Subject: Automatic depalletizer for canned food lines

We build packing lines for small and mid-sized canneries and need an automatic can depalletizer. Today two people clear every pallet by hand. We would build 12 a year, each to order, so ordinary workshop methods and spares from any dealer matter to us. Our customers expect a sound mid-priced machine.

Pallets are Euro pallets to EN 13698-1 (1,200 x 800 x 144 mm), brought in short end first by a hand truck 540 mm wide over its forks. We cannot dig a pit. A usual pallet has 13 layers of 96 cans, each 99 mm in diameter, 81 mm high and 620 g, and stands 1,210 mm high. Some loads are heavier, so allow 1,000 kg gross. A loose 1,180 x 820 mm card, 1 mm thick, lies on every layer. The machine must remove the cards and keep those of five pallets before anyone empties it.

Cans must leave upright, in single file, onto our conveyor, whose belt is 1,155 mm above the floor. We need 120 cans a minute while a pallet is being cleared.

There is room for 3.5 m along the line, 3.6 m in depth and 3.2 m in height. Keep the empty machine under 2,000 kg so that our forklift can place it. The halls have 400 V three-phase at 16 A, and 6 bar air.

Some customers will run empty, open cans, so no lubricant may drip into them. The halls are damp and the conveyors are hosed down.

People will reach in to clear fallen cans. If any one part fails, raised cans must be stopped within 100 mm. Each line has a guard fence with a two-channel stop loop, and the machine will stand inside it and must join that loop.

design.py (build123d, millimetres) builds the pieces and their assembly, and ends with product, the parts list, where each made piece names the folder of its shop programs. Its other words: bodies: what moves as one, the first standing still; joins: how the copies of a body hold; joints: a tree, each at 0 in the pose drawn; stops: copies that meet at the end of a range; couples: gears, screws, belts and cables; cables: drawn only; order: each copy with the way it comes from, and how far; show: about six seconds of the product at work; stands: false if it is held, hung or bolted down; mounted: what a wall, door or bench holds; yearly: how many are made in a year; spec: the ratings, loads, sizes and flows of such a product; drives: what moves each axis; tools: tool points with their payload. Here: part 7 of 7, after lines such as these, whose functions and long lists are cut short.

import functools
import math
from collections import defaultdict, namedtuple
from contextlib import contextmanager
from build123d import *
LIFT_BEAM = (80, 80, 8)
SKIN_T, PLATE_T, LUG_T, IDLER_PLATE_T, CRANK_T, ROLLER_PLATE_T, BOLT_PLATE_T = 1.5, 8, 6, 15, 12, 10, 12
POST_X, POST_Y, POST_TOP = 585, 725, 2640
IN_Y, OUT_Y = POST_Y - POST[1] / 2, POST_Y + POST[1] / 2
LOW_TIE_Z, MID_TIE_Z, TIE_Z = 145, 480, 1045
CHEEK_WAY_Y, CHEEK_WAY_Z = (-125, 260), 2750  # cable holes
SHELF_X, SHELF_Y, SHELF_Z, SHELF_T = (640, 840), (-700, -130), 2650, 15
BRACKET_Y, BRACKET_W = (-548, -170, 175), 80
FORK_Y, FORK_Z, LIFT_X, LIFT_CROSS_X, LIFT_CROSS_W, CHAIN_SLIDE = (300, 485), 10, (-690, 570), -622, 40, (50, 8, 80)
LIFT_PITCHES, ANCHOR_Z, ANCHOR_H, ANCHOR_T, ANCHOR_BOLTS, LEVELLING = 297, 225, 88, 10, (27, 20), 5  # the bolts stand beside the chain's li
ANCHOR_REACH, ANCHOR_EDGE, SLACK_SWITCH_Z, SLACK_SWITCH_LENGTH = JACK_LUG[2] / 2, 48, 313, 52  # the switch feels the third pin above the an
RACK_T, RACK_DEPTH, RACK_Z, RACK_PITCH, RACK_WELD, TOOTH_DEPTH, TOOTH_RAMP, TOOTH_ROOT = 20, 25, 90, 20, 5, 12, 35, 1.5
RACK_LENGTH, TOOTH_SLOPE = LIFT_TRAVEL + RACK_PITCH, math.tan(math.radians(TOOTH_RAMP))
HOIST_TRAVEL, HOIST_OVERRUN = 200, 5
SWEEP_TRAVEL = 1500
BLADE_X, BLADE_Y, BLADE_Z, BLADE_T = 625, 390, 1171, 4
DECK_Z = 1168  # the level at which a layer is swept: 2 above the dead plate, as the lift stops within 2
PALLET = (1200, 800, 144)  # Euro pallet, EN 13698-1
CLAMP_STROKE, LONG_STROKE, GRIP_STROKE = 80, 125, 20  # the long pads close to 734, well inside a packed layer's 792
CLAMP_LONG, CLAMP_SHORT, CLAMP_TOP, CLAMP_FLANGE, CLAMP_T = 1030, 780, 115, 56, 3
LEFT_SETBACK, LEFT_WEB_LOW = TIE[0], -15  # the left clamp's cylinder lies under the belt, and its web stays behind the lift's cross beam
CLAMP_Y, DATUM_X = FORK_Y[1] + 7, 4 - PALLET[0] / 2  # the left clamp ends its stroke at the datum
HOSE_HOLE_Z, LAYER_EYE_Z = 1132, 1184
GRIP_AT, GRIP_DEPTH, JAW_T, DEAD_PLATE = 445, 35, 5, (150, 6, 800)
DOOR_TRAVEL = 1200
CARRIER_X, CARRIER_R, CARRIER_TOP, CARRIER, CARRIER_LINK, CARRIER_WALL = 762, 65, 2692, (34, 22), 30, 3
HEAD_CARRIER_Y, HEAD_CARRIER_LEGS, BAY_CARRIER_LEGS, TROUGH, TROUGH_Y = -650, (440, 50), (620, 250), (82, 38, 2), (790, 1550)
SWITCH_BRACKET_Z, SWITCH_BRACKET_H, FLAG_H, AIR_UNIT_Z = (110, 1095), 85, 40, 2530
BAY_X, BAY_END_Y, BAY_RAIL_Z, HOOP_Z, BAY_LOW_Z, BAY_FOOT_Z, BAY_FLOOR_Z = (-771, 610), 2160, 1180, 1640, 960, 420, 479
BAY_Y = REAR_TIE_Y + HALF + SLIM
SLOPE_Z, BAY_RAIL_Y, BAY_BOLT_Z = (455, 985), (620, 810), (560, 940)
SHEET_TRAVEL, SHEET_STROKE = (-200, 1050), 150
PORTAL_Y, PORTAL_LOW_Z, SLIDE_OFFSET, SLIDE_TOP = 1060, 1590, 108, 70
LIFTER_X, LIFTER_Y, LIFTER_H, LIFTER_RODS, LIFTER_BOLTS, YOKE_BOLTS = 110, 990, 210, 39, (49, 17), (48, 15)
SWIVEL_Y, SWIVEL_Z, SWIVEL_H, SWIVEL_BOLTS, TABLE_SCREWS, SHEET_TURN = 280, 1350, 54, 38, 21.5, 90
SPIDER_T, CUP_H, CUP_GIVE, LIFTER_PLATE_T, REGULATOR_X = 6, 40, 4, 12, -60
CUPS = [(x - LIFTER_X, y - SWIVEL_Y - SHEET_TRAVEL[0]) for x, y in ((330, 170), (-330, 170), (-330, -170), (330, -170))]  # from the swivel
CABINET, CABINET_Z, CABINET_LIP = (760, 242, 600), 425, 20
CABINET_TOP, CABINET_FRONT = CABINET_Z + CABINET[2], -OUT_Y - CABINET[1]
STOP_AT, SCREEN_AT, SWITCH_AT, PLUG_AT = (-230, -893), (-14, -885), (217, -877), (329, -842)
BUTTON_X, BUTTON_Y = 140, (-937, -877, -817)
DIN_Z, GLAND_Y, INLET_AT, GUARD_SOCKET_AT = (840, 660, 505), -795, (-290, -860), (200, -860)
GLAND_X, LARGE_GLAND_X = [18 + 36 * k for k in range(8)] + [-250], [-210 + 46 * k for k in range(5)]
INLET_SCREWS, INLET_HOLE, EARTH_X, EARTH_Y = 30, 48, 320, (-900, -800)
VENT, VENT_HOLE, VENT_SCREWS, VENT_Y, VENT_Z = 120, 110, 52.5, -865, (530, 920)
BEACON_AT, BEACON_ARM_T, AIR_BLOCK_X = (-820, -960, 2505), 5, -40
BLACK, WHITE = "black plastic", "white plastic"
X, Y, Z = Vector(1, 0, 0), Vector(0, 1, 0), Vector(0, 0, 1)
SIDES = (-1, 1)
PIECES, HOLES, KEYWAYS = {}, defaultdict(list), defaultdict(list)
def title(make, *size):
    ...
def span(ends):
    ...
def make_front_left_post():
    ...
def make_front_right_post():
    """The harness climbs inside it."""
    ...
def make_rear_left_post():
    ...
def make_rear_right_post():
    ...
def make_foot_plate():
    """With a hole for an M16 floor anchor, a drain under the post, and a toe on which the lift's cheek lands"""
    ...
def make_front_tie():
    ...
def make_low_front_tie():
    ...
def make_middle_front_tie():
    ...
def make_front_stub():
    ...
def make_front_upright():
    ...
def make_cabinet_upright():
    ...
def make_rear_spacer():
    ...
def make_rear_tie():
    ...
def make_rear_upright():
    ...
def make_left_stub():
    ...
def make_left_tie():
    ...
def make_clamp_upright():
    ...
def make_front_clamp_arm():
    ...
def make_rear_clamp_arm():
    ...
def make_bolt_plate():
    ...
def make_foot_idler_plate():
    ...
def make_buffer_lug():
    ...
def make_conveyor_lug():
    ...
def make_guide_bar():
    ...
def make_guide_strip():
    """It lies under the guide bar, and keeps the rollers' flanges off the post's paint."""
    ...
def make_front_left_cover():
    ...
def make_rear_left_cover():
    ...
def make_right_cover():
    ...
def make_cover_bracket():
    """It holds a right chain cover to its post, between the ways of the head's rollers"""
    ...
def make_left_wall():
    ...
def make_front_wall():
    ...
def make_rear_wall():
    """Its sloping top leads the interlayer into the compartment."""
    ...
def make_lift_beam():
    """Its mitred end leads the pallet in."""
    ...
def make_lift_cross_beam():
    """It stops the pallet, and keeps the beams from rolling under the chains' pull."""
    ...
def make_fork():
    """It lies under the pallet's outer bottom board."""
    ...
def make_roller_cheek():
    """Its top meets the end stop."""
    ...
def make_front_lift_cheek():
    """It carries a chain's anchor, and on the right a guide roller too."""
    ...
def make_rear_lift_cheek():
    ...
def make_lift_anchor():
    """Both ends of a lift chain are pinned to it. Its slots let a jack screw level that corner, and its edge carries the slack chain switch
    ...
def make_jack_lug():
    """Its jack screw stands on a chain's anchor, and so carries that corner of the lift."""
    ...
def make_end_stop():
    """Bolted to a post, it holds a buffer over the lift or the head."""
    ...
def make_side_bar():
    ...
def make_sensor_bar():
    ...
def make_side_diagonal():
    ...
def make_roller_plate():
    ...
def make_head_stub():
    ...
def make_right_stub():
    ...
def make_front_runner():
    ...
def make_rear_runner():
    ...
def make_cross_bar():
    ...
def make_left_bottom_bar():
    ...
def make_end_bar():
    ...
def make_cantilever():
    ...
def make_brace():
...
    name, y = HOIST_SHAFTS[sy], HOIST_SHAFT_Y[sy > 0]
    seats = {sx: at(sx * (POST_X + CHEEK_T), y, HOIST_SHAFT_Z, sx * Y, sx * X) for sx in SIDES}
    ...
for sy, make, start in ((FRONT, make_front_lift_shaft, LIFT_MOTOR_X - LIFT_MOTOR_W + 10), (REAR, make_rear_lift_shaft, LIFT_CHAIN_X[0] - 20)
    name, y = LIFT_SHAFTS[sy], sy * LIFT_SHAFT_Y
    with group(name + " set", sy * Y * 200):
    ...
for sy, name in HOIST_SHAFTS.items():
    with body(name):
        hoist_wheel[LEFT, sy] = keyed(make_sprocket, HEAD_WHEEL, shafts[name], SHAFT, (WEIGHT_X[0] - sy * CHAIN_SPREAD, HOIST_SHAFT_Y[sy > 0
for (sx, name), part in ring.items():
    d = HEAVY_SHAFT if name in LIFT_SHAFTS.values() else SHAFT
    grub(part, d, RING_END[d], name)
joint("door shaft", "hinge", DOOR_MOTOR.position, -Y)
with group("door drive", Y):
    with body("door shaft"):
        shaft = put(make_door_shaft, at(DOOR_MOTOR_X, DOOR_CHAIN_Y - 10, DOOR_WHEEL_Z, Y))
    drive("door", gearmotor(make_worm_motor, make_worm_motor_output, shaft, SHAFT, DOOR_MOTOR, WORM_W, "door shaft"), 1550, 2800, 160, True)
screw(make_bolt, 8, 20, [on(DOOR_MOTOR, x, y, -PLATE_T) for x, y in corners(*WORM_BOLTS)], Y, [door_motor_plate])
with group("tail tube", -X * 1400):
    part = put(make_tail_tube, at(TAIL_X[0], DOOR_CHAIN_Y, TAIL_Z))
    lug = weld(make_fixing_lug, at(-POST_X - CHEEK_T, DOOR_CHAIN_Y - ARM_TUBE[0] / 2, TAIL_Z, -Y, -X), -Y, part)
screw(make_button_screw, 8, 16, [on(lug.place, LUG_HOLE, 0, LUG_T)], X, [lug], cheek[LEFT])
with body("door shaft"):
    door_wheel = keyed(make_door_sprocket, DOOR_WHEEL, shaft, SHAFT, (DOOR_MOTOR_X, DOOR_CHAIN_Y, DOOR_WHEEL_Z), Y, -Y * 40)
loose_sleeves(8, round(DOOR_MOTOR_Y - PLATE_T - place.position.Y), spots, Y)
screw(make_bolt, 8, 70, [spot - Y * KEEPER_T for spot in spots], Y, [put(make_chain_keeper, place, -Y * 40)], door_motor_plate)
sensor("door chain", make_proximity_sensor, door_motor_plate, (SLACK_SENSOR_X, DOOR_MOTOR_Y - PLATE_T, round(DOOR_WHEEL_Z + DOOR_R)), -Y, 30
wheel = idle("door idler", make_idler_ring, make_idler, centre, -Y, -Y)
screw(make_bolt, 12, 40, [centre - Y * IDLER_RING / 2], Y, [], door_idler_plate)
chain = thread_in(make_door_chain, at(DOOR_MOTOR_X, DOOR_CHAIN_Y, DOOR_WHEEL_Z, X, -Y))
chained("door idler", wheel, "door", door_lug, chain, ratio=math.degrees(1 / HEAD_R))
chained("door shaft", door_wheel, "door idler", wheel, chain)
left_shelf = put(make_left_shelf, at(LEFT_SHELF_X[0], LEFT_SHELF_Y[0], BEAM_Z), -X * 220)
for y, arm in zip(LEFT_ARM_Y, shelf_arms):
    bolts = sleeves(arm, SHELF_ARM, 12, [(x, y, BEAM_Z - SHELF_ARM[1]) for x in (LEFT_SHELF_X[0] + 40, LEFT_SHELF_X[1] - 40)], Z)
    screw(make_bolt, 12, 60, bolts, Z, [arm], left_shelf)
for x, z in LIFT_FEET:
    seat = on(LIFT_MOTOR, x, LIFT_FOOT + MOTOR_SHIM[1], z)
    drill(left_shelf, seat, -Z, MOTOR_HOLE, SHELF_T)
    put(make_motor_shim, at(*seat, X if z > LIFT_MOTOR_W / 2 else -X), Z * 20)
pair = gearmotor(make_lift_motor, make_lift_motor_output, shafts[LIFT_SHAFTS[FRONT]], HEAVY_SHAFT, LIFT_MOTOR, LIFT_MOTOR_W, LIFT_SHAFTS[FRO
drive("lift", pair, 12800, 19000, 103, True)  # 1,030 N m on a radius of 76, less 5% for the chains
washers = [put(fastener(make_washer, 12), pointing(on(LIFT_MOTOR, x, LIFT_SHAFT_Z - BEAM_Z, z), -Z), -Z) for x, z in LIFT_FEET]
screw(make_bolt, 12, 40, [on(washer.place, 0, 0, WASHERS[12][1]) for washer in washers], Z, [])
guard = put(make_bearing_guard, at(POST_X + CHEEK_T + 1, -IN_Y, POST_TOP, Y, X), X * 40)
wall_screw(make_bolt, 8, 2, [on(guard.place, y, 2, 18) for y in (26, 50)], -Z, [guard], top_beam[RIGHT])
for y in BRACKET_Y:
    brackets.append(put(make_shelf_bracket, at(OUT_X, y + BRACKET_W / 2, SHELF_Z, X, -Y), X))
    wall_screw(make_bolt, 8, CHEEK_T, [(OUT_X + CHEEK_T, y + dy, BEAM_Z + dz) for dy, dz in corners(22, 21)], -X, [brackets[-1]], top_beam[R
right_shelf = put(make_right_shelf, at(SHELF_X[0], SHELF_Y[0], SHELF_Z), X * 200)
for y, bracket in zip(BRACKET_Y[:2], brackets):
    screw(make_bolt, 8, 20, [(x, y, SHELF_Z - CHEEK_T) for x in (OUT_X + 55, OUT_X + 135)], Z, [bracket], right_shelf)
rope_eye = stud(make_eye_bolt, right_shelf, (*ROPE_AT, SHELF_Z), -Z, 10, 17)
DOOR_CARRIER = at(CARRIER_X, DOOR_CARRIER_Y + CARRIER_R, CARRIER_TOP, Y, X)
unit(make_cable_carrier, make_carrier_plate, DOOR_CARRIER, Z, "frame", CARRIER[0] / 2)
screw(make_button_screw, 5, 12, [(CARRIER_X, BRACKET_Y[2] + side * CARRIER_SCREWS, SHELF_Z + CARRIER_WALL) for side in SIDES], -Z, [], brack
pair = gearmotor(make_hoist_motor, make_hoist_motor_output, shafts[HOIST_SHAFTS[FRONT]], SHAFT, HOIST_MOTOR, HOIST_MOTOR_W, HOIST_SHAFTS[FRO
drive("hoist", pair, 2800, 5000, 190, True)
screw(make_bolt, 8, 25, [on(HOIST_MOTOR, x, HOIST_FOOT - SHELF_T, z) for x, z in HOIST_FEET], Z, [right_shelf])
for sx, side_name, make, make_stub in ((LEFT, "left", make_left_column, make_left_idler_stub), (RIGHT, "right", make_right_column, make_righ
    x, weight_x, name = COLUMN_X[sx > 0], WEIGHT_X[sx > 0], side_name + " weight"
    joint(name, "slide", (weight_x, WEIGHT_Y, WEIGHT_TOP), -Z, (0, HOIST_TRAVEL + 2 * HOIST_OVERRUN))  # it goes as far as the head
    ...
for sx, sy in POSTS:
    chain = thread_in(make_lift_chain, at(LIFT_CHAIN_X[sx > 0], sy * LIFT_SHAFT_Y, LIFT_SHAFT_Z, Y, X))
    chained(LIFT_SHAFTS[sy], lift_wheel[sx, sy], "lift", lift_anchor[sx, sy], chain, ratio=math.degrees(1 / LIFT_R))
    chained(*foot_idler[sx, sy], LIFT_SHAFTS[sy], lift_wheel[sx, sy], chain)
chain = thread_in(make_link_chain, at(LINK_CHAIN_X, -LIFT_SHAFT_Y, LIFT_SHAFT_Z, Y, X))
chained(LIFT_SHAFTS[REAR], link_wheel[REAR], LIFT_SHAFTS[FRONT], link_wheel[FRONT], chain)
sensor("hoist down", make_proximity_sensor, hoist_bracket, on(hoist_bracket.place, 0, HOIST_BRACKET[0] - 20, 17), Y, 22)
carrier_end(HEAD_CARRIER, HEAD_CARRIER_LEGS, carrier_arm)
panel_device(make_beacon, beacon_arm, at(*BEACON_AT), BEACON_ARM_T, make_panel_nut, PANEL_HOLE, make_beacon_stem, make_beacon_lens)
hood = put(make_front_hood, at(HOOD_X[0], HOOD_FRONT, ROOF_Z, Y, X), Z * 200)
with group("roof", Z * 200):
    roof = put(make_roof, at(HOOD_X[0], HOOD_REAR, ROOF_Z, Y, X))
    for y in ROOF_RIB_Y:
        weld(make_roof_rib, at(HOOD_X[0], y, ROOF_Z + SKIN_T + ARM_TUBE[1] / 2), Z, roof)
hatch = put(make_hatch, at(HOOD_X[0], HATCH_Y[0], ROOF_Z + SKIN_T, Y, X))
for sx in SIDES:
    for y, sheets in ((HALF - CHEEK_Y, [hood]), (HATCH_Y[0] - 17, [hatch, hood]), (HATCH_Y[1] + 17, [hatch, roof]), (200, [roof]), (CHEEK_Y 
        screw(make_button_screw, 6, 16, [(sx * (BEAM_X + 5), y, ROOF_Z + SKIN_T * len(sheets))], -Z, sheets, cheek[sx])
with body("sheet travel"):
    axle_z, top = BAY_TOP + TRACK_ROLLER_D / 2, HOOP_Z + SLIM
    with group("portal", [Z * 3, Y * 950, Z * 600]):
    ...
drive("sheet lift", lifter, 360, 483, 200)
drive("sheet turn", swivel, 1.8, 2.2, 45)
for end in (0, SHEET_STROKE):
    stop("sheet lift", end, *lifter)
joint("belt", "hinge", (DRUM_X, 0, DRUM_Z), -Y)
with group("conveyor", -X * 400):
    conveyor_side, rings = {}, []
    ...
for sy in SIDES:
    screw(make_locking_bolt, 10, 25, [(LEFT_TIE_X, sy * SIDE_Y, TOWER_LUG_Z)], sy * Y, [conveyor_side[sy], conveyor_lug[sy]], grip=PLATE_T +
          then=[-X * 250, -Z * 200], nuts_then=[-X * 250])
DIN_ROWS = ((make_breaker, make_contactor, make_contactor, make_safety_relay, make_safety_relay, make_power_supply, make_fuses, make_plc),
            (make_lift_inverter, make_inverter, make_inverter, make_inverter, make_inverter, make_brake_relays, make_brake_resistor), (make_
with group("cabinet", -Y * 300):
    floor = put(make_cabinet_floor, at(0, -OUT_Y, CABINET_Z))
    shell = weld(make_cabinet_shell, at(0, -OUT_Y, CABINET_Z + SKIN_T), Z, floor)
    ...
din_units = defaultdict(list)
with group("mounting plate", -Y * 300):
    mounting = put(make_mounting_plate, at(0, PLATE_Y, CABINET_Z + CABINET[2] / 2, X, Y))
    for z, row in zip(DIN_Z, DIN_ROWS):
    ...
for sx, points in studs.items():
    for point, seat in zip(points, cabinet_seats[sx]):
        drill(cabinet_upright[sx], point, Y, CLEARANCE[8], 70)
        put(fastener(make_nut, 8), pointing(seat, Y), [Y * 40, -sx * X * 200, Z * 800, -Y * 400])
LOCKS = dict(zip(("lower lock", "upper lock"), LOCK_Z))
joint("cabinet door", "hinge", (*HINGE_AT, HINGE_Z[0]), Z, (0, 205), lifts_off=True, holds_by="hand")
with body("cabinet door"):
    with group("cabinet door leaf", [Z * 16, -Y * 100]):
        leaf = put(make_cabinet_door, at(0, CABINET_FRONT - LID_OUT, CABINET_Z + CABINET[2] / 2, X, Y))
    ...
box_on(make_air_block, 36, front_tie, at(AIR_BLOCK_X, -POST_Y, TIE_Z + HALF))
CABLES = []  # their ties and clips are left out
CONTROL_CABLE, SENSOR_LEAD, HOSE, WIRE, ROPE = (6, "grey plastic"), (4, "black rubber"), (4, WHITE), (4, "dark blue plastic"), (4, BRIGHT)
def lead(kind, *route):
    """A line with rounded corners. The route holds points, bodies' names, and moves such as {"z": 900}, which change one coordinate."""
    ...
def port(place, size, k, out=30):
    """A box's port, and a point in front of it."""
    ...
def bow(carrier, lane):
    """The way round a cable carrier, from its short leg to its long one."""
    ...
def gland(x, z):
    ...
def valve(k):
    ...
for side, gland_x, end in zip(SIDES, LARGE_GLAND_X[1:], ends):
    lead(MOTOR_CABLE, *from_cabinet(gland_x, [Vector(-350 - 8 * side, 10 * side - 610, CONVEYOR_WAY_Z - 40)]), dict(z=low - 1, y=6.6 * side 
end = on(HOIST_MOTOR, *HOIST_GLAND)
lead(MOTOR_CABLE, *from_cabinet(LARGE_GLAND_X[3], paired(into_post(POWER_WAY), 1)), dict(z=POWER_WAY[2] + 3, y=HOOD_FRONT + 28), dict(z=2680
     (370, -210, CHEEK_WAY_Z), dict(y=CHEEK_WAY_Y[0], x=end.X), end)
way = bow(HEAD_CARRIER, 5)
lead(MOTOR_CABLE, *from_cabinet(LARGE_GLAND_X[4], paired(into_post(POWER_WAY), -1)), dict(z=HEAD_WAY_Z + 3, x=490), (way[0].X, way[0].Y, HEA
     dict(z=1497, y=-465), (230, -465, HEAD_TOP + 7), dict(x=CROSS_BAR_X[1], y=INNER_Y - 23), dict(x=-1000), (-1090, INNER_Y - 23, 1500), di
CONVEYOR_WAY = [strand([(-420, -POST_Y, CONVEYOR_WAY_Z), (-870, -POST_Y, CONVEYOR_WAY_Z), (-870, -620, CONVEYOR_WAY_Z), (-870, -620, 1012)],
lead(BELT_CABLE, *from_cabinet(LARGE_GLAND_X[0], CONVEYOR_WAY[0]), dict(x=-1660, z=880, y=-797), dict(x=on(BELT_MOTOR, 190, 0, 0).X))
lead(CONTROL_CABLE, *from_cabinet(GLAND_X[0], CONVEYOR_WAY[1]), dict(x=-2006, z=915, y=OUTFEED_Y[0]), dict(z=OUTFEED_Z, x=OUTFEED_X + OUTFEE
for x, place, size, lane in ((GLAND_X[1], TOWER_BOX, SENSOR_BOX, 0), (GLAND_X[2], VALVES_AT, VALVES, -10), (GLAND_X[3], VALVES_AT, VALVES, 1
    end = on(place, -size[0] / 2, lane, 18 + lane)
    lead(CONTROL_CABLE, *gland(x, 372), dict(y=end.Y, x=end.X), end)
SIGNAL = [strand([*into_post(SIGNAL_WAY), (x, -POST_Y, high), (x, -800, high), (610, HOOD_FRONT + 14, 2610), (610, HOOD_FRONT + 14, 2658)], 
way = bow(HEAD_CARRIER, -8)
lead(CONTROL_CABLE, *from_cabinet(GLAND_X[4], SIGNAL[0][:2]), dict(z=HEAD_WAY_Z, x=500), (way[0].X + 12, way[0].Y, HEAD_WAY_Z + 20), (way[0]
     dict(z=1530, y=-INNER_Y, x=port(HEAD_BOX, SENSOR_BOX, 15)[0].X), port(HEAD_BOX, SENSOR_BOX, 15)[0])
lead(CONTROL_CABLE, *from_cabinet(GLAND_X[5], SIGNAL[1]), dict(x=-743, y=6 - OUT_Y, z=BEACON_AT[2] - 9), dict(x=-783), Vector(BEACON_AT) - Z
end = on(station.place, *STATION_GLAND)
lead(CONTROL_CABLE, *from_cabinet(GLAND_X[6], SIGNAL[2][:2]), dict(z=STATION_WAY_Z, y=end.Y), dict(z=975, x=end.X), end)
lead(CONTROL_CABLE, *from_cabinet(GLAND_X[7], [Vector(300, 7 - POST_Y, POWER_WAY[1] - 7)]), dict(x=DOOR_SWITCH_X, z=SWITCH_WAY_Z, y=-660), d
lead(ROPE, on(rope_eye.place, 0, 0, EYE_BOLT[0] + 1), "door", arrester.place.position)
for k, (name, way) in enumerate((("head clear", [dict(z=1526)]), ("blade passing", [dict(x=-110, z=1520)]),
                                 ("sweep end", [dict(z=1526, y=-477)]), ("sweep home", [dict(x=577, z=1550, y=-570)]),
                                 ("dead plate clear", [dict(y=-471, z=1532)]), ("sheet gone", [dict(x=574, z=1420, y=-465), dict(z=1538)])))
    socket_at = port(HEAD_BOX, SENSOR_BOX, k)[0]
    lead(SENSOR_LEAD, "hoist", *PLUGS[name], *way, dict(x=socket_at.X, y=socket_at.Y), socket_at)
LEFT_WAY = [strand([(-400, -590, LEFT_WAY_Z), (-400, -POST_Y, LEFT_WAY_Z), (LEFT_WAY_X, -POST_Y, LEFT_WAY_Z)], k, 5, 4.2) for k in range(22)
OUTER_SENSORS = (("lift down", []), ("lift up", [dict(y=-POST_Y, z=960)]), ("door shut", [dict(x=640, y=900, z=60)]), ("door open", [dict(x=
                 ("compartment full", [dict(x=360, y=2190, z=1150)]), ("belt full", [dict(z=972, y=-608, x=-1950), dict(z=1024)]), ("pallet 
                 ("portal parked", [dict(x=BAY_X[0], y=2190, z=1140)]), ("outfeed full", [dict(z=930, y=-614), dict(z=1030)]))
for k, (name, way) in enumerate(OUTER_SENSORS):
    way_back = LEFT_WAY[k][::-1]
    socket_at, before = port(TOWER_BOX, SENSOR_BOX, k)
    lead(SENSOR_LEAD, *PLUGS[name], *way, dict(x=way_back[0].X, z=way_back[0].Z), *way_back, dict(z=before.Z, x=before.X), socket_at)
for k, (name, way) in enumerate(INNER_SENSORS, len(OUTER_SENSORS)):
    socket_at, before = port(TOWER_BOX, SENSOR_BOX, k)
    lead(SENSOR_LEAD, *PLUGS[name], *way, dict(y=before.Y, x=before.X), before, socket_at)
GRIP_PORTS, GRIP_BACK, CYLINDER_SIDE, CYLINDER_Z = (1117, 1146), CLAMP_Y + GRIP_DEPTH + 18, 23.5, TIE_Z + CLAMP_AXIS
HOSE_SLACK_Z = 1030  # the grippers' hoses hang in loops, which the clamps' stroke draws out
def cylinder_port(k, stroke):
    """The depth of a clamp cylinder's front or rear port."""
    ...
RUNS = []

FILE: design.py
for k, z in enumerate(GRIP_PORTS):
    depth = cylinder_port(k, LONG_STROKE)
    RUNS += [[dict(y=10 * k, z=990, x=CLAMP_X[0] - LEFT_SETBACK - cylinder_port(k, CLAMP_STROKE)), dict(z=TIE_Z - CYLINDER_SIDE)],
             [dict(y=806 + 5 * k, z=1084, x=10 * k), dict(y=CLAMP_Y + depth, z=CYLINDER_Z - CYLINDER_SIDE)],
             [dict(y=806 + 5 * k, z=1078, x=6 * k + GRIP_AT), dict(y=700, z=HOSE_SLACK_Z - 40), "rear clamp", dict(y=GRIP_BACK + 40),
              (GRIP_AT, GRIP_BACK + 40, z), dict(y=GRIP_BACK)],
             [dict(y=700 + 6 * k, z=BAY_TOP + 15 + 20 * k), dict(y=BAY_RAIL_Y[0] + 16, x=BAY_X[0] - 28)]]
    lead(HOSE, *valve(14 + k), dict(x=10 * k, y=-CLAMP_Y - depth, z=CYLINDER_Z - CYLINDER_SIDE))
    y = 8 * k - 4 - POST_Y
    lead(HOSE, *valve(16 + k), dict(x=335 + 5 * k, z=990, y=5 - IN_Y), dict(z=1082, y=y), dict(x=AIR_BLOCK_X + 18))
    lead(HOSE, (AIR_BLOCK_X - 18, y, 1100), dict(x=-150), (-300, y, 1078), (-GRIP_AT, y, HOSE_HOLE_Z + 6 * k - 3), dict(y=6 * k - 665, z=HOSE_SLACK_Z + 6 * k),
         "front clamp", dict(y=-GRIP_BACK - 40 - 6 * k, z=z), dict(y=-GRIP_BACK))
inlet, above = port(EJECTOR_AT, EJECTOR, 2, 16)
SHEET_HOSES = [[dict(z=HOOP_Z - 150, x=LIFTER_X - 56)]]
SHEET_HOSES += [[dict(z=above.Z, y=800), "sheet lift", dict(x=LIFTER_X - x, y=SWIVEL_Y + 32.5)] for x in (24, 30)]
SHEET_HOSES += [[dict(z=above.Z, y=800), "sheet lift", dict(x=LIFTER_X - 36, y=SWIVEL_Y + 150), dict(x=above.X), "sheet turn", above, inlet]]
SHEET_HOSES = [[dict(x=LIFTER_X - 100 - 6 * k, y=LIFTER_Y), *tail] for k, tail in enumerate(SHEET_HOSES)]
inlet, before = port(REGULATOR_AT, REGULATOR, 0)
for k, tail in enumerate([[dict(x=before.X, y=before.Y), before, inlet], *SHEET_HOSES]):
    way = bow(BAY_CARRIER, 5 * k - 10)[::-1]
    RUNS.append([dict(y=BAY_Y + 6 * k, z=1080), (way[0].X, BAY_Y + 6 * k, 1140), dict(y=TROUGH_Y[1] + 30, z=way[0].Z), *way, "sheet travel", dict(y=PORTAL_Y + 150),
                 dict(z=1370, y=PORTAL_Y + 6 * k - 12), dict(z=HOOP_Z + 24), *tail])
lead(HOSE, "sheet travel", *port(REGULATOR_AT, REGULATOR, 1, 20), dict(x=LIFTER_X - 56))
for k, tail in enumerate(RUNS):
    way = LEFT_WAY[len(OUTER_SENSORS) + k]
    lead(HOSE, valve(k + 1)[0], dict(y=way[0].Y, x=220 - 6 * k, z=way[0].Z), *way, *tail)
for k, side, cup in zip((0, 3, 4, 1), (-1, -1, 1, 1), CUPS):
    outlet, above = port(EJECTOR_AT, EJECTOR, k, 14)
    seat = on(spider.place, *cup, -8)
    lead(HOSE, "sheet turn", outlet, above, above + heading(EJECTOR_AT, Y) * side * 65, dict(z=seat.Z), seat - Vector(cup).normalized() * 9)

# The door clamp's hoses in their carrier, and the air supply
for k in range(2):
    way, shift = SIGNAL[3 + k], 6 * k - 3
    start = [*valve(18 + k), dict(x=236 + shift, z=way[0].Z, y=way[0].Y), *way, dict(x=320 + shift, y=CHEEK_WAY_Y[1] + shift, z=CHEEK_WAY_Z)]
    lead(HOSE, *start, dict(x=CARRIER_X + shift, z=(CARRIER_TOP + SHELF_Z) / 2 - 3, y=BRACKET_Y[2]), *bow(DOOR_CARRIER, shift), "door",
         dict(z=CYLINDER_Z + shift, x=CLAMP_X[1] + cylinder_port(k, CLAMP_STROKE), y=CYLINDER_SIDE))
way = CONVEYOR_WAY[2]
lead((8, WHITE), *valve(0), dict(z=way[0].Z, x=way[0].X), way[0], dict(x=-910, y=866), dict(x=660), dict(y=RAIL_OUT_Y + 10, z=AIR_UNIT_Z, x=RAIL_OUT_X + 3))

# The lift's travelling cable and hose hang in one loop behind the right column, and run on inside the beams and behind the cross beam
LOOP_X, LOOP_Y, LOOP_Z, RISER_X = (420, 488), (-680, -585), (200, 1028), 325


def into_beam(sx, sy, z, lane):
    """Down behind a catch's cylinder, and through the grommet into the lift beam."""
    x, y = sx * (POST_X + lane), sy * (FORK_Y[1] + 20)
    return [(x, y, z), (x, y, beam_z + lane), (x, sy * (FORK_Y[1] - LIFT_BEAM[0] / 2), beam_z + lane)]


def behind_cross_beam(sy, z, lane):
    """Over a lift beam's left end, and down the cross beam's back."""
    x, y, top = LIFT_CROSS_X - LIFT_CROSS_W / 2 - 3, sy * (FORK_Y[1] - LIFT_BEAM[0] - 6), FORK_Z + LIFT_BEAM[1] + 3 - lane
    return [(x, sy * (FORK_Y[1] + 20), z), (x, sy * (FORK_Y[1] + 20), top), (x, y, top), (x, y, beam_z + lane)]


HOSE_ENDS, SWITCH_ENDS = {}, {}
for sx, sy in POSTS:
    x, y, z = on(catch_cylinder[sx, sy].place, 0, 0, 12) + Z * 20
    HOSE_ENDS[sx, sy] = [(x, y, z), (x, y, z + 25), (x, sy * (FORK_Y[1] + 20), z + 25)]
    x, y, z = on(slack_switch[sx, sy].place, 0, 0, SLACK_SWITCH_LENGTH - 3)
    aside, clear = (sx * POST_X - 30, y) if sy == FRONT else (x + sx * (ANCHOR_REACH + ROLLER_PLATE_T + 3), IN_Y - 30)
    SWITCH_ENDS[sx, sy] = [(x, y, z), (x, clear, z), (aside, clear, z), (aside, clear, ANCHOR_Z), (aside, sy * (FORK_Y[1] + 20), ANCHOR_Z)]
for kind, ends, lane in ((HOSE, HOSE_ENDS, 0), (SENSOR_LEAD, SWITCH_ENDS, -5)):  # from corner to corner; the T-pieces are left out
    z = ends[LEFT, FRONT][-1][2]
    for sy in SIDES:
        left, right = (ends[sx, sy] + into_beam(sx, sy, z, lane) for sx in SIDES)
        lead(kind, "lift", *left, *right[::-1])
    front, rear = (ends[LEFT, sy] + behind_cross_beam(sy, z, lane) for sy in SIDES)
    lead(kind, "lift", *front, *rear[::-1])
end = Vector(SWITCH_ENDS[RIGHT, FRONT][0])
lead(CONTROL_CABLE, *gland(GLAND_X[8], 375), dict(y=-OUT_Y - 5, x=RISER_X), dict(y=LOOP_Y[0], z=LOOP_Z[1], x=LOOP_X[0]), "lift", dict(z=LOOP_Z[0]),
     (LOOP_X[1], LOOP_Y[1], LOOP_Z[0]), (LOOP_X[1], end.Y, end.Z), end)
end = Vector(HOSE_ENDS[RIGHT, FRONT][0])
lead(HOSE, *valve(20), dict(x=RISER_X, y=LOOP_Y[0] + 5, z=LOOP_Z[1]), dict(x=LOOP_X[0]), "lift", dict(z=LOOP_Z[0] + 5),
     (LOOP_X[1] - 5, LOOP_Y[1], LOOP_Z[0] + 5), (LOOP_X[1] - 5, end.Y + 12, SLACK_SWITCH_Z - 12), dict(x=end.X), end)


def wire(*stations):
    """Wiring in the cabinet, from each station to the next."""
    for a, b in zip(stations, stations[1:]):
        lead(WIRE, *a, *b[::-1])


def din(name, k=0):
    return [on(din_units[name][k], 0, 0, depth) for depth in (DIN_UNITS[name][2], 185)]


def below_panel(x, y, deep=49):
    return [Vector(x, y, CABINET_TOP - depth) for depth in (deep, 80)]


INVERTERS = [din("Lift inverter")] + [din("Inverter", k) for k in range(4)]
wire([Vector(*INLET_AT, CABINET_Z + 14), Vector(*INLET_AT, CABINET_Z + 50), Vector(INLET_AT[0], -965, CABINET_Z + 50), Vector(SWITCH_AT[0], -965, CABINET_TOP - 80)],
     below_panel(*SWITCH_AT, 50), din("Breaker"), din("Contactor"), din("Contactor", 1), *INVERTERS)
wire(din("Breaker"), din("Power supply"), din("Fuses"), din("Plc"), din("Brake relays"), din("Terminals"), din("Fuses"))
wire(din("Fuses"), din("Contactor"))  # the switched 24 V rail, over the contactors' fourth poles
wire(din("Terminals"), din("Contactor", 1), din("Brake relays"))
wire(din("Fuses"), din("Safety relay"), din("Contactor", 1), din("Safety relay", 1), din("Brake relays"))
wire(din("Contactor"), din("Safety relay"), din("Plc"))
GUARD_LOOP = [Vector(*GUARD_SOCKET_AT, CABINET_Z + 9), Vector(*GUARD_SOCKET_AT, CABINET_Z + 50), Vector(GUARD_SOCKET_AT[0], -965, CABINET_Z + 50)]
wire(below_panel(BUTTON_X, BUTTON_Y[0]), din("Safety relay"), below_panel(*STOP_AT) + [Vector(STOP_AT[0], -965, CABINET_TOP - 80)], GUARD_LOOP, din("Safety relay"))
wire(din("Terminals"), din("Safety relay", 1), din("Plc"))  # the door switch and the slack chain switches come in, and the valves' supply goes out
wire(din("Terminals"), below_panel(BUTTON_X, BUTTON_Y[0]), din("Plc"))  # two of the reset button's contacts lie across the slack chain switches
for station in INVERTERS[:3]:  # safe torque off for lift, hoist and sweep
    wire(din("Safety relay", 1), station)
wire(din("Brake resistor"), din("Lift inverter"), din("Plc"), din("Terminals"))
for station in (below_panel(*SCREEN_AT, 40), *[below_panel(BUTTON_X, y) for y in BUTTON_Y[1:]]):
    wire(station, din("Plc"))
lead(WIRE, *din("Fuses"), dict(x=30 - CABINET[0] / 2, z=VENT_Z[0], y=VENT_Y), dict(x=-CABINET[0] / 2))
for station in INVERTERS:
    wire(station, din("Terminals"))

EARTH = (4, "#9ab520 plastic")
lead(EARTH, (INLET_AT[0] + 12, INLET_AT[1], CABINET_Z + 14), dict(z=CABINET_EARTH[1].Z, x=EARTH_X), *CABINET_EARTH[::-1])
lead(EARTH, *CABINET_EARTH, dict(x=0, y=din("Terminals")[1].Y), *din("Terminals")[::-1])
lead(EARTH, CABINET_EARTH[0], dict(z=DOOR_EARTH[0].Z + 150, y=DOOR_EARTH[1].Y), "cabinet door", *DOOR_EARTH[::-1])
lead(EARTH, OUTER_EARTH[0], dict(z=FRAME_EARTH[1].Z, y=-POST_Y), *FRAME_EARTH[::-1])

def copies(make, *size):
    shape = make(*size)
    return [place * shape for place in PLACES[title(make, *size)]]


if __name__ == "__main__":
    assembly = Compound(children=[
        *copies(make_front_left_post),  # Front left post
        *copies(make_front_right_post),  # Front right post
        *copies(make_rear_left_post),  # Rear left post
        *copies(make_rear_right_post),  # Rear right post
        *copies(make_foot_plate),  # Foot plate
        *copies(make_front_tie),  # Front tie
        *copies(make_low_front_tie),  # Low front tie
        *copies(make_middle_front_tie),  # Middle front tie
        *copies(make_front_stub),  # Front stub
        *copies(make_front_upright),  # Front upright
        *copies(make_cabinet_upright),  # Cabinet upright
        *copies(make_rear_spacer),  # Rear spacer
        *copies(make_rear_tie),  # Rear tie
        *copies(make_rear_upright),  # Rear upright
        *copies(make_left_stub),  # Left stub
        *copies(make_left_tie),  # Left tie
        *copies(make_clamp_upright),  # Clamp upright
        *copies(make_front_clamp_arm),  # Front clamp arm
        *copies(make_rear_clamp_arm),  # Rear clamp arm
        *copies(make_bolt_plate),  # Bolt plate
        *copies(make_foot_idler_plate),  # Foot idler plate
        *copies(make_buffer_lug),  # Buffer lug
        *copies(make_conveyor_lug),  # Conveyor lug
        *copies(make_guide_bar),  # Guide bar
        *copies(make_guide_strip),  # Guide strip
        *copies(make_front_left_cover),  # Front left cover
        *copies(make_rear_left_cover),  # Rear left cover
        *copies(make_right_cover),  # Right cover
        *copies(make_cover_bracket),  # Cover bracket
        *copies(make_left_wall),  # Left wall
        *copies(make_front_wall),  # Front wall
        *copies(make_rear_wall),  # Rear wall
        *copies(make_lift_beam),  # Lift beam
        *copies(make_lift_cross_beam),  # Lift cross beam
        *copies(make_fork),  # Fork
        *copies(make_roller_cheek),  # Roller cheek
        *copies(make_front_lift_cheek),  # Front lift cheek
        *copies(make_rear_lift_cheek),  # Rear lift cheek
        *copies(make_lift_anchor),  # Lift anchor
        *copies(make_jack_lug),  # Jack lug
        *copies(make_end_stop),  # End stop
        *copies(make_side_bar),  # Side bar
        *copies(make_sensor_bar),  # Sensor bar
        *copies(make_side_diagonal),  # Side diagonal
        *copies(make_roller_plate),  # Roller plate
        *copies(make_head_stub),  # Head stub
        *copies(make_right_stub),  # Right stub
        *copies(make_front_runner),  # Front runner
        *copies(make_rear_runner),  # Rear runner
        *copies(make_cross_bar),  # Cross bar
        *copies(make_left_bottom_bar),  # Left bottom bar
        *copies(make_end_bar),  # End bar
        *copies(make_cantilever),  # Cantilever
        *copies(make_brace),  # Brace
        *copies(make_left_upright),  # Left upright
        *copies(make_king_post),  # King post
        *copies(make_left_top_bar),  # Left top bar
        *copies(make_left_diagonal),  # Left diagonal
        *copies(make_right_bottom_bar),  # Right bottom bar
        *copies(make_right_top_bar),  # Right top bar
        *copies(make_right_upright),  # Right upright
        *copies(make_right_diagonal),  # Right diagonal
        *copies(make_hoist_bar),  # Hoist bar
        *copies(make_hoist_lug),  # Hoist lug
        *copies(make_hoist_anchor),  # Hoist anchor
        *copies(make_rod_tab),  # Rod tab
        *copies(make_sensor_plate),  # Sensor plate
        *copies(make_idler_boss),  # Idler boss
        *copies(make_pillow_pad),  # Pillow pad
        *copies(make_pillow_shim),  # Pillow shim
        *copies(make_sweep_motor_plate),  # Sweep motor plate
        *copies(make_sweep_track),  # Sweep track
        *copies(make_head_screen),  # Head screen
        *copies(make_head_duct),  # Head duct
        *copies(make_carrier_lug),  # Carrier lug
        *copies(make_side_guide),  # Side guide
        *copies(make_long_hanger),  # Long hanger
        *copies(make_short_hanger),  # Short hanger
        *copies(make_trolley_beam),  # Trolley beam
        *copies(make_trolley_cheek),  # Trolley cheek
        *copies(make_trolley_arm),  # Trolley arm
        *copies(make_chain_dog),  # Chain dog
        *copies(make_blade),  # Blade
        *copies(make_blade_stay),  # Blade stay
        *copies(make_sweep_stop),  # Sweep stop
        *copies(make_sweep_shaft),  # Sweep shaft
        *copies(make_left_beam),  # Left beam
        *copies(make_right_beam),  # Right beam
        *copies(make_beam_plate),  # Beam plate
        *copies(make_cross_beam),  # Cross beam
        *copies(make_cross_plate),  # Cross plate
        *copies(make_left_cheek),  # Left cheek
        *copies(make_right_cheek),  # Right cheek
        *copies(make_left_idler_stub),  # Left idler stub
        *copies(make_right_idler_stub),  # Right idler stub
        *copies(make_idler_crank),  # Idler crank
        *copies(make_left_deflector_stub),  # Left deflector stub
        *copies(make_right_deflector_stub),  # Right deflector stub
        *copies(make_ceiling),  # Ceiling
        *copies(make_shelf_arm),  # Shelf arm
        *copies(make_left_shelf),  # Left shelf
        *copies(make_right_shelf),  # Right shelf
        *copies(make_shelf_bracket),  # Shelf bracket
        *copies(make_door_motor_plate),  # Door motor plate
        *copies(make_door_idler_plate),  # Door idler plate
        *copies(make_tail_tube),  # Tail tube
        *copies(make_fixing_lug),  # Fixing lug
        *copies(make_chain_keeper),  # Chain keeper
        *copies(make_front_lift_shaft),  # Front lift shaft
        *copies(make_rear_lift_shaft),  # Rear lift shaft
        *copies(make_hoist_shaft),  # Hoist shaft
        *copies(make_idler_shaft),  # Idler shaft
        *copies(make_door_shaft),  # Door shaft
        *copies(make_chain_slide),  # Chain slide
        *copies(make_bearing_guard),  # Bearing guard
        *copies(make_front_hood),  # Front hood
        *copies(make_hatch),  # Hatch
        *copies(make_roof),  # Roof
        *copies(make_roof_rib),  # Roof rib
        *copies(make_left_column),  # Left column
        *copies(make_right_column),  # Right column
        *copies(make_column_back),  # Column back
        *copies(make_column_strip),  # Column strip
        *copies(make_lug),  # Lug
        *copies(make_column_lug),  # Column lug
        *copies(make_carrier_arm),  # Carrier arm
        *copies(make_column_cap),  # Column cap
        *copies(make_hoist_sensor_bracket),  # Hoist sensor bracket
        *copies(make_chain_guard),  # Chain guard
        *copies(make_counterweight),  # Counterweight
        *copies(make_weight_slider),  # Weight slider
        *copies(make_beacon_arm),  # Beacon arm
        *copies(make_long_clamp),  # Long clamp
        *copies(make_short_clamp),  # Short clamp
        *copies(make_left_clamp),  # Left clamp
        *copies(make_long_pad),  # Long pad
        *copies(make_short_pad),  # Short pad
        *copies(make_clamp_bracket),  # Clamp bracket
        *copies(make_clamp_cover),  # Clamp cover
        *copies(make_cover_rim),  # Cover rim
        *copies(make_cover_stay),  # Cover stay
        *copies(make_left_clamp_bracket),  # Left clamp bracket
        *copies(make_guide_rod),  # Guide rod
        *copies(make_long_guide_rod),  # Long guide rod
        *copies(make_guide_bush),  # Guide bush
        *copies(make_fixed_jaw),  # Fixed jaw
        *copies(make_moving_jaw),  # Moving jaw
        *copies(make_dead_plate),  # Dead plate
        *copies(make_door_top_bar),  # Door top bar
        *copies(make_door_bottom_bar),  # Door bottom bar

        *copies(make_door_stile),  # Door stile
        *copies(make_door_upright),  # Door upright
        *copies(make_door_lug),  # Door lug
        *copies(make_door_rung),  # Door rung
        *copies(make_door_packer),  # Door packer
        *copies(make_skin_spacer),  # Skin spacer
        *copies(make_door_skin),  # Door skin
        *copies(make_door_flag),  # Door flag
        *copies(make_pallet_bumper),  # Pallet bumper
        *copies(make_door_shoe),  # Door shoe
        *copies(make_front_door_post),  # Front door post
        *copies(make_rear_door_post),  # Rear door post
        *copies(make_rail_lug),  # Rail lug
        *copies(make_door_track),  # Door track
        *copies(make_door_stop),  # Door stop
        *copies(make_station_mount),  # Station mount
        *copies(make_switch_bracket),  # Switch bracket
        *copies(make_low_switch_bracket),  # Low switch bracket
        *copies(make_bay_upright),  # Bay upright
        *copies(make_left_bay_rail),  # Left bay rail
        *copies(make_right_bay_rail),  # Right bay rail
        *copies(make_bay_slope),  # Bay slope
        *copies(make_hoop_upright),  # Hoop upright
        *copies(make_bay_end_rail),  # Bay end rail
        *copies(make_bay_floor),  # Bay floor
        *copies(make_bay_wall),  # Bay wall
        *copies(make_carrier_trough),  # Carrier trough
        *copies(make_carrier_bumper),  # Carrier bumper
        *copies(make_left_portal_leg),  # Left portal leg
        *copies(make_right_portal_leg),  # Right portal leg
        *copies(make_portal_bar),  # Portal bar
        *copies(make_portal_tie),  # Portal tie
        *copies(make_portal_foot),  # Portal foot
        *copies(make_portal_cheek),  # Portal cheek
        *copies(make_lifter_plate),  # Lifter plate
        *copies(make_arm_plate),  # Arm plate
        *copies(make_arm_drop),  # Arm drop
        *copies(make_sheet_arm),  # Sheet arm
        *copies(make_swivel_plate),  # Swivel plate
        *copies(make_spider),  # Spider
        *copies(make_edge_tube),  # Edge tube
        *copies(make_conveyor_side),  # Conveyor side
        *copies(make_bed_rod),  # Bed rod
        *copies(make_wear_strip),  # Wear strip
        *copies(make_nose_bar),  # Nose bar
        *copies(make_bridge_plate),  # Bridge plate
        *copies(make_leg),  # Leg
        *copies(make_leg_cap),  # Leg cap
        *copies(make_leg_nut_plate),  # Leg nut plate
        *copies(make_leg_lug),  # Leg lug
        *copies(make_leg_tie),  # Leg tie
        *copies(make_leg_cross_tie),  # Leg cross tie
        *copies(make_line_plate),  # Line plate
        *copies(make_outfeed_inner_side),  # Outfeed inner side
        *copies(make_outfeed_outer_side),  # Outfeed outer side
        *copies(make_outfeed_cap),  # Outfeed cap
        *copies(make_outfeed_rim),  # Outfeed rim
        *copies(make_drip_tray),  # Drip tray
        *copies(make_transfer_plate),  # Transfer plate
        *copies(make_outfeed_bed),  # Outfeed bed
        *copies(make_conveyor_shaft),  # Conveyor shaft
        *copies(make_sprocket_tube),  # Sprocket tube
        *copies(make_tube_cap),  # Tube cap
        *copies(make_cabinet_top),  # Cabinet top
        *copies(make_cabinet_floor),  # Cabinet floor
        *copies(make_cabinet_shell),  # Cabinet shell
        *copies(make_cabinet_door),  # Cabinet door
        *copies(make_cabinet_sill),  # Cabinet sill
        *copies(make_mounting_plate),  # Mounting plate
        *copies(make_short_stand),  # Short stand
        *copies(make_aimed_stand),  # Aimed stand
        *copies(make_tall_stand),  # Tall stand
        *copies(make_sensor_tab),  # Sensor tab
        *copies(make_catch_rack),  # Catch rack
        *copies(make_catch_arm),  # Catch arm
        *copies(make_catch_housing),  # Catch housing
        *copies(make_catch_bolt),  # Catch bolt
        *copies(make_locking_bolt),  # Locking bolt
        *copies(make_sensor_rod),  # Sensor rod
        *copies(make_panel_nut),  # Panel nut
        *copies(make_gland_nut),  # Gland nut
        *copies(make_large_gland_nut),  # Large gland nut
        *copies(make_earth_washer),  # Earth washer
        *copies(make_grommet),  # Grommet
        *copies(make_large_grommet),  # Large grommet
        *copies(make_key),  # Key
        *copies(make_heavy_key),  # Heavy key
        *copies(make_drive_key),  # Drive key
        *copies(make_heavy_drive_key),  # Heavy drive key
        *copies(make_lift_chain),  # Lift chain
        *copies(make_link_chain),  # Link chain
        *copies(make_front_hoist_chain),  # Front hoist chain
        *copies(make_rear_hoist_chain),  # Rear hoist chain
        *copies(make_sweep_chain),  # Sweep chain
        *copies(make_door_chain),  # Door chain
        *copies(make_chain_eye),  # Chain eye
        *copies(make_long_chain_eye),  # Long chain eye
        *copies(make_lift_sprocket),  # Lift sprocket
        *copies(make_link_sprocket),  # Link sprocket
        *copies(make_sprocket),  # Sprocket
        *copies(make_door_sprocket),  # Door sprocket
        *copies(make_foot_idler),  # Foot idler
        *copies(make_foot_idler_ring),  # Foot idler ring
        *copies(make_idler),  # Idler
        *copies(make_idler_ring),  # Idler ring
        *copies(make_bearing),  # Bearing
        *copies(make_bearing_ring),  # Bearing ring
        *copies(make_heavy_bearing),  # Heavy bearing
        *copies(make_heavy_bearing_ring),  # Heavy bearing ring
        *copies(make_pillow_block),  # Pillow block
        *copies(make_pillow_block_ring),  # Pillow block ring
        *copies(make_guide_roller),  # Guide roller
        *copies(make_track_roller),  # Track roller
        *copies(make_buffer),  # Buffer
        *copies(make_door_buffer),  # Door buffer
        *copies(make_load_arrester),  # Load arrester
        *copies(make_eye_bolt),  # Eye bolt
        *copies(make_levelling_foot),  # Levelling foot
        *copies(make_hoist_motor),  # Hoist motor
        *copies(make_hoist_motor_output),  # Hoist motor output
        *copies(make_lift_motor),  # Lift motor
        *copies(make_lift_motor_output),  # Lift motor output
        *copies(make_motor_shim),  # Motor shim
        *copies(make_worm_motor),  # Worm motor
        *copies(make_worm_motor_output),  # Worm motor output
        *copies(make_belt_motor),  # Belt motor
        *copies(make_belt_motor_output),  # Belt motor output
        *copies(make_belt),  # Belt
        *copies(make_belt_sprocket),  # Belt sprocket
        *copies(make_roller),  # Roller
        *copies(make_roller_spindle),  # Roller spindle
        *copies(make_drum_motor),  # Drum motor
        *copies(make_drum_motor_spindle),  # Drum motor spindle
        *copies(make_tail_drum),  # Tail drum
        *copies(make_tail_drum_spindle),  # Tail drum spindle
        *copies(make_outfeed_belt),  # Outfeed belt
        *copies(make_clamp_cylinder),  # Clamp cylinder
        *copies(make_clamp_cylinder_rod),  # Clamp cylinder rod
        *copies(make_long_cylinder),  # Long cylinder
        *copies(make_long_cylinder_rod),  # Long cylinder rod
        *copies(make_grip_cylinder),  # Grip cylinder
        *copies(make_grip_cylinder_rod),  # Grip cylinder rod
        *copies(make_catch_cylinder),  # Catch cylinder
        *copies(make_catch_cylinder_rod),  # Catch cylinder rod
        *copies(make_lifter_cylinder),  # Lifter cylinder
        *copies(make_lifter_yoke),  # Lifter yoke
        *copies(make_swivel),  # Swivel
        *copies(make_swivel_table),  # Swivel table
        *copies(make_rodless_cylinder),  # Rodless cylinder
        *copies(make_rodless_slide),  # Rodless slide
        *copies(make_suction_cup),  # Suction cup
        *copies(make_ejector),  # Ejector
        *copies(make_regulator),  # Regulator
        *copies(make_valve_terminal),  # Valve terminal
        *copies(make_air_block),  # Air block
        *copies(make_air_unit),  # Air unit
        *copies(make_cable_carrier),  # Cable carrier
        *copies(make_carrier_plate),  # Carrier plate
        *copies(make_head_carrier),  # Head carrier
        *copies(make_bay_carrier),  # Bay carrier
        *copies(make_carrier_end),  # Carrier end
        *copies(make_door_carrier_end),  # Door carrier end
        *copies(make_proximity_sensor),  # Proximity sensor
        *copies(make_photocell),  # Photocell
        *copies(make_slack_chain_switch),  # Slack chain switch
        *copies(make_sensor_box),  # Sensor box
        *copies(make_door_switch),  # Door switch
        *copies(make_door_tag),  # Door tag
        *copies(make_stop_button),  # Stop button
        *copies(make_stop_disc),  # Stop disc
        *copies(make_reset_button),  # Reset button
        *copies(make_start_button),  # Start button
        *copies(make_halt_button),  # Halt button
        *copies(make_legend_holder),  # Legend holder
        *copies(make_blanking_plug),  # Blanking plug
        *copies(make_main_switch),  # Main switch
        *copies(make_touch_panel),  # Touch panel
        *copies(make_touch_screen),  # Touch screen
        *copies(make_button_station),  # Button station
        *copies(make_station_button),  # Station button
        *copies(make_beacon),  # Beacon
        *copies(make_beacon_stem),  # Beacon stem
        *copies(make_beacon_lens),  # Beacon lens
        *copies(make_gland),  # Gland
        *copies(make_large_gland),  # Large gland
        *copies(make_guard_socket),  # Guard socket
        *copies(make_mains_inlet),  # Mains inlet
        *copies(make_earth_stud),  # Earth stud
        *copies(make_door_gasket),  # Door gasket
        *copies(make_filter_fan),  # Filter fan
        *copies(make_outlet_filter),  # Outlet filter
        *copies(make_lock),  # Lock
        *copies(make_lock_spindle),  # Lock spindle
        *copies(make_lock_tongue),  # Lock tongue
        *copies(make_hinge_pin),  # Hinge pin
        *copies(make_hinge_socket),  # Hinge socket
        *copies(make_din_rail),  # Din rail
        *copies(make_breaker),  # Breaker
        *copies(make_contactor),  # Contactor
        *copies(make_power_supply),  # Power supply
        *copies(make_fuses),  # Fuses
        *copies(make_safety_relay),  # Safety relay
        *copies(make_plc),  # Plc
        *copies(make_brake_relays),  # Brake relays
        *copies(make_lift_inverter),  # Lift inverter
        *copies(make_inverter),  # Inverter
        *copies(make_brake_resistor),  # Brake resistor
        *copies(make_terminals),  # Terminals
        *copies(make_pallet),  # Pallet
        *copies(make_can_layer),  # Can layer
        *copies(make_interlayer),  # Interlayer
        *copies(make_bolt, 8, 20),  # Bolt M8x20
        *copies(make_bolt, 8, 25),  # Bolt M8x25
        *copies(make_bolt, 8, 35),  # Bolt M8x35
        *copies(make_bolt, 8, 70),  # Bolt M8x70
        *copies(make_bolt, 8, 100),  # Bolt M8x100
        *copies(make_bolt, 10, 30),  # Bolt M10x30
        *copies(make_bolt, 12, 40),  # Bolt M12x40
        *copies(make_bolt, 12, 60),  # Bolt M12x60
        *copies(make_bolt, 12, 70),  # Bolt M12x70
        *copies(make_bolt, 14, 40),  # Bolt M14x40
        *copies(make_button_screw, 4, 6),  # Button screw M4x6
        *copies(make_button_screw, 5, 12),  # Button screw M5x12
        *copies(make_button_screw, 5, 16),  # Button screw M5x16
        *copies(make_button_screw, 6, 16),  # Button screw M6x16
        *copies(make_button_screw, 8, 16),  # Button screw M8x16
        *copies(make_cap_screw, 5, 60),  # Cap screw M5x60
        *copies(make_nut, 5),  # Nut M5
        *copies(make_nut, 8),  # Nut M8
        *copies(make_nut, 10),  # Nut M10
        *copies(make_nut, 12),  # Nut M12
        *copies(make_nut, 14),  # Nut M14
        *copies(make_nut, 16),  # Nut M16
        *copies(make_rivet_nut, 5),  # Rivet nut M5
        *copies(make_rivet_nut, 6),  # Rivet nut M6
        *copies(make_rivet_nut, 8),  # Rivet nut M8
        *copies(make_set_screw, 6, 6),  # Set screw M6x6
        *copies(make_set_screw, 6, 12),  # Set screw M6x12
        *copies(make_set_screw, 8, 8),  # Set screw M8x8
        *copies(make_sleeve, 8, 38),  # Sleeve M8x38
        *copies(make_sleeve, 8, 47.5),  # Sleeve M8x47.5
        *copies(make_sleeve, 10, 9),  # Sleeve M10x9
        *copies(make_sleeve, 12, 46),  # Sleeve M12x46
        *copies(make_sunk_screw, 5, 20),  # Sunk screw M5x20
        *copies(make_sunk_screw, 6, 16),  # Sunk screw M6x16
        *copies(make_sunk_screw, 6, 35),  # Sunk screw M6x35
        *copies(make_sunk_screw, 8, 60),  # Sunk screw M8x60
        *copies(make_thin_nut, 12, 1),  # Thin nut M12x1
        *copies(make_washer, 10),  # Washer M10
        *copies(make_washer, 12),  # Washer M12
    ])

GRIPPERS = ("front gripper", "rear gripper")
CLAMPED = {**dict.fromkeys(("front clamp", "rear clamp"), CLAMP_Y - PALLET[1] / 2), "left clamp": -CLAMP_X[0] - PALLET[0] / 2, "door clamp": CLAMP_X[1] - PALLET[0] / 2}
PUSH, GRIP = 1400, TIE_Z + CLAMP_TOP + JAW_T + GRIP_STROKE - DECK_Z
product = {
    "name": "Automatic can depalletizer",
    "yearly": 12,

    "pieces": PIECES,
    "bodies": BODIES,
    "joins": JOINS,
    "joints": JOINTS,
    "stops": STOPS,
    "couples": COUPLES,
    "drives": DRIVES,
    "stands": False,
    "mounted": [part.name for part in foot_plate.values()],  # each is held down by an M16 floor anchor
    "tools": [{"on": fork[FRONT].name, "at": [0, -sum(FORK_Y) / 2, FORK_Z], "payload_kg": 1000},
              {"on": spider.name, "at": xyz(on(spider.place, 0, 0, -CUP_H)), "payload_kg": 1}],  # the cups lift one interlayer
    # 400 V 16 A, three-phase: inlet, main switch, C16 breaker, two contactors in series, five inverters.
    #   Lift 1.5 kW 3.4 A on the 5.6 A inverter, with brake resistor; hoist 0.75 kW 1.8 A, and sweep, door and belt 0.37 kW 1.1 A, on 2.4 A inverters.
    #   Lift, hoist, sweep and door each have a 13 mm hybrid cable: 4 x 1.5 mm2, a brake pair from their own brake relay, and the encoder's pairs.
    # 24 V 10 A, from the power supply behind the C4 breaker, through 3 A fuses: PLC, touch panel, safety relays, fan, beacon, door buttons and door switch
    #   on their own cables; fieldbus cables to the valve terminal and to two input boxes, where the nineteen sensors' leads end.
    #   The leads of the reed and vacuum switches run with their hoses and aren't drawn
    # Switched 24 V, from a 3 A fuse over the fourth poles of both contactors: drum motor (1.7 A), the four brake relays' coils, and the valves on their own cable.
    # The stop button, in series with the socket for the line's guards, opens both contactors through the first safety relay: all six motors lose their
    #   supply, the brakes close and the exhaust valve vents the air. The tower's sides and the sweep drive are open, and stand inside those guards.
    # The coded door switch works the second safety relay: with the door open, lift, hoist and sweep have safe torque off and closed brakes, and the air
    #   is vented. The door moves only while a button is held.
    # The lift's four slack chain switches lie in series with the door switch in both channels of that relay, on a 6 mm travelling cable of their own.
    #   Held down, the reset button bridges them with a contact in each channel. Its third contact tells the PLC, which resets that relay and lets the lift
    #   creep upward only, until the chains are taut; its fourth resets the first relay.
    #   Without air the catch's four bolts spring into their racks. The PLC opens the door only while their reed switches report them out.
    # Earth: from the inlet to a stud in the cabinet, and on to studs on its door and on the frame; each motor cable has its earth core.
    # 6 bar: service unit, an 8 mm hose to the valve terminal, two hoses to each actuator, one to the catch's cylinders and one to the ejector, which serves the four cups.
    "cables": CABLES,
    "order": ORDER,
    "show": [
        {"move": {"door": DOOR_TRAVEL, **PARKED, **dict.fromkeys(LOCKS, 90)}, "seconds": 0.9},
        {"move": {"door": 0, "hoist": HOIST_TRAVEL}, "seconds": 0.7},
        {"move": RELEASED, "seconds": 0.2},
        {"move": {"lift": SHEET_UP, "sheet travel": SHEET_TRAVEL[0]}, "seconds": 1},
        {"move": {"sheet lift": SHEET_STROKE}, "seconds": 0.3},
        {"move": {"sheet lift": 0, "lift": LAYER_UP}, "seconds": 0.4},
        {"move": {"sheet turn": SHEET_TURN, "interlayer.turn": SHEET_TURN, **dict.fromkeys(RELEASED, LAYER_UP % RACK_PITCH * TOOTH_SLOPE)}, "seconds": 0.6},
        {"move": {**PARKED, "interlayer.slide": span(SHEET_TRAVEL)}, "seconds": 0.9},
        {"move": {**CLAMPED, "hoist": 0}, "seconds": 0.4},
        {"move": dict.fromkeys(GRIPPERS, GRIP), "seconds": 0.2},
        {"move": {"sweep": PUSH, "layer": PUSH - BLADE_X + PALLET[0] / 2, "belt": 720, "outfeed": 1440}, "seconds": 1.7},
        {"move": {"hoist": HOIST_TRAVEL, "layer": SWEEP_TRAVEL, "belt": 820, "outfeed": 2160, **dict.fromkeys((*CLAMPED, *GRIPPERS), 0)}, "seconds": 0.5},
        {"move": {"sweep": 0}, "seconds": 0.6},
    ],
    "spec": {"grams": 1650000, "volts": 400, "watts": 3700},
}
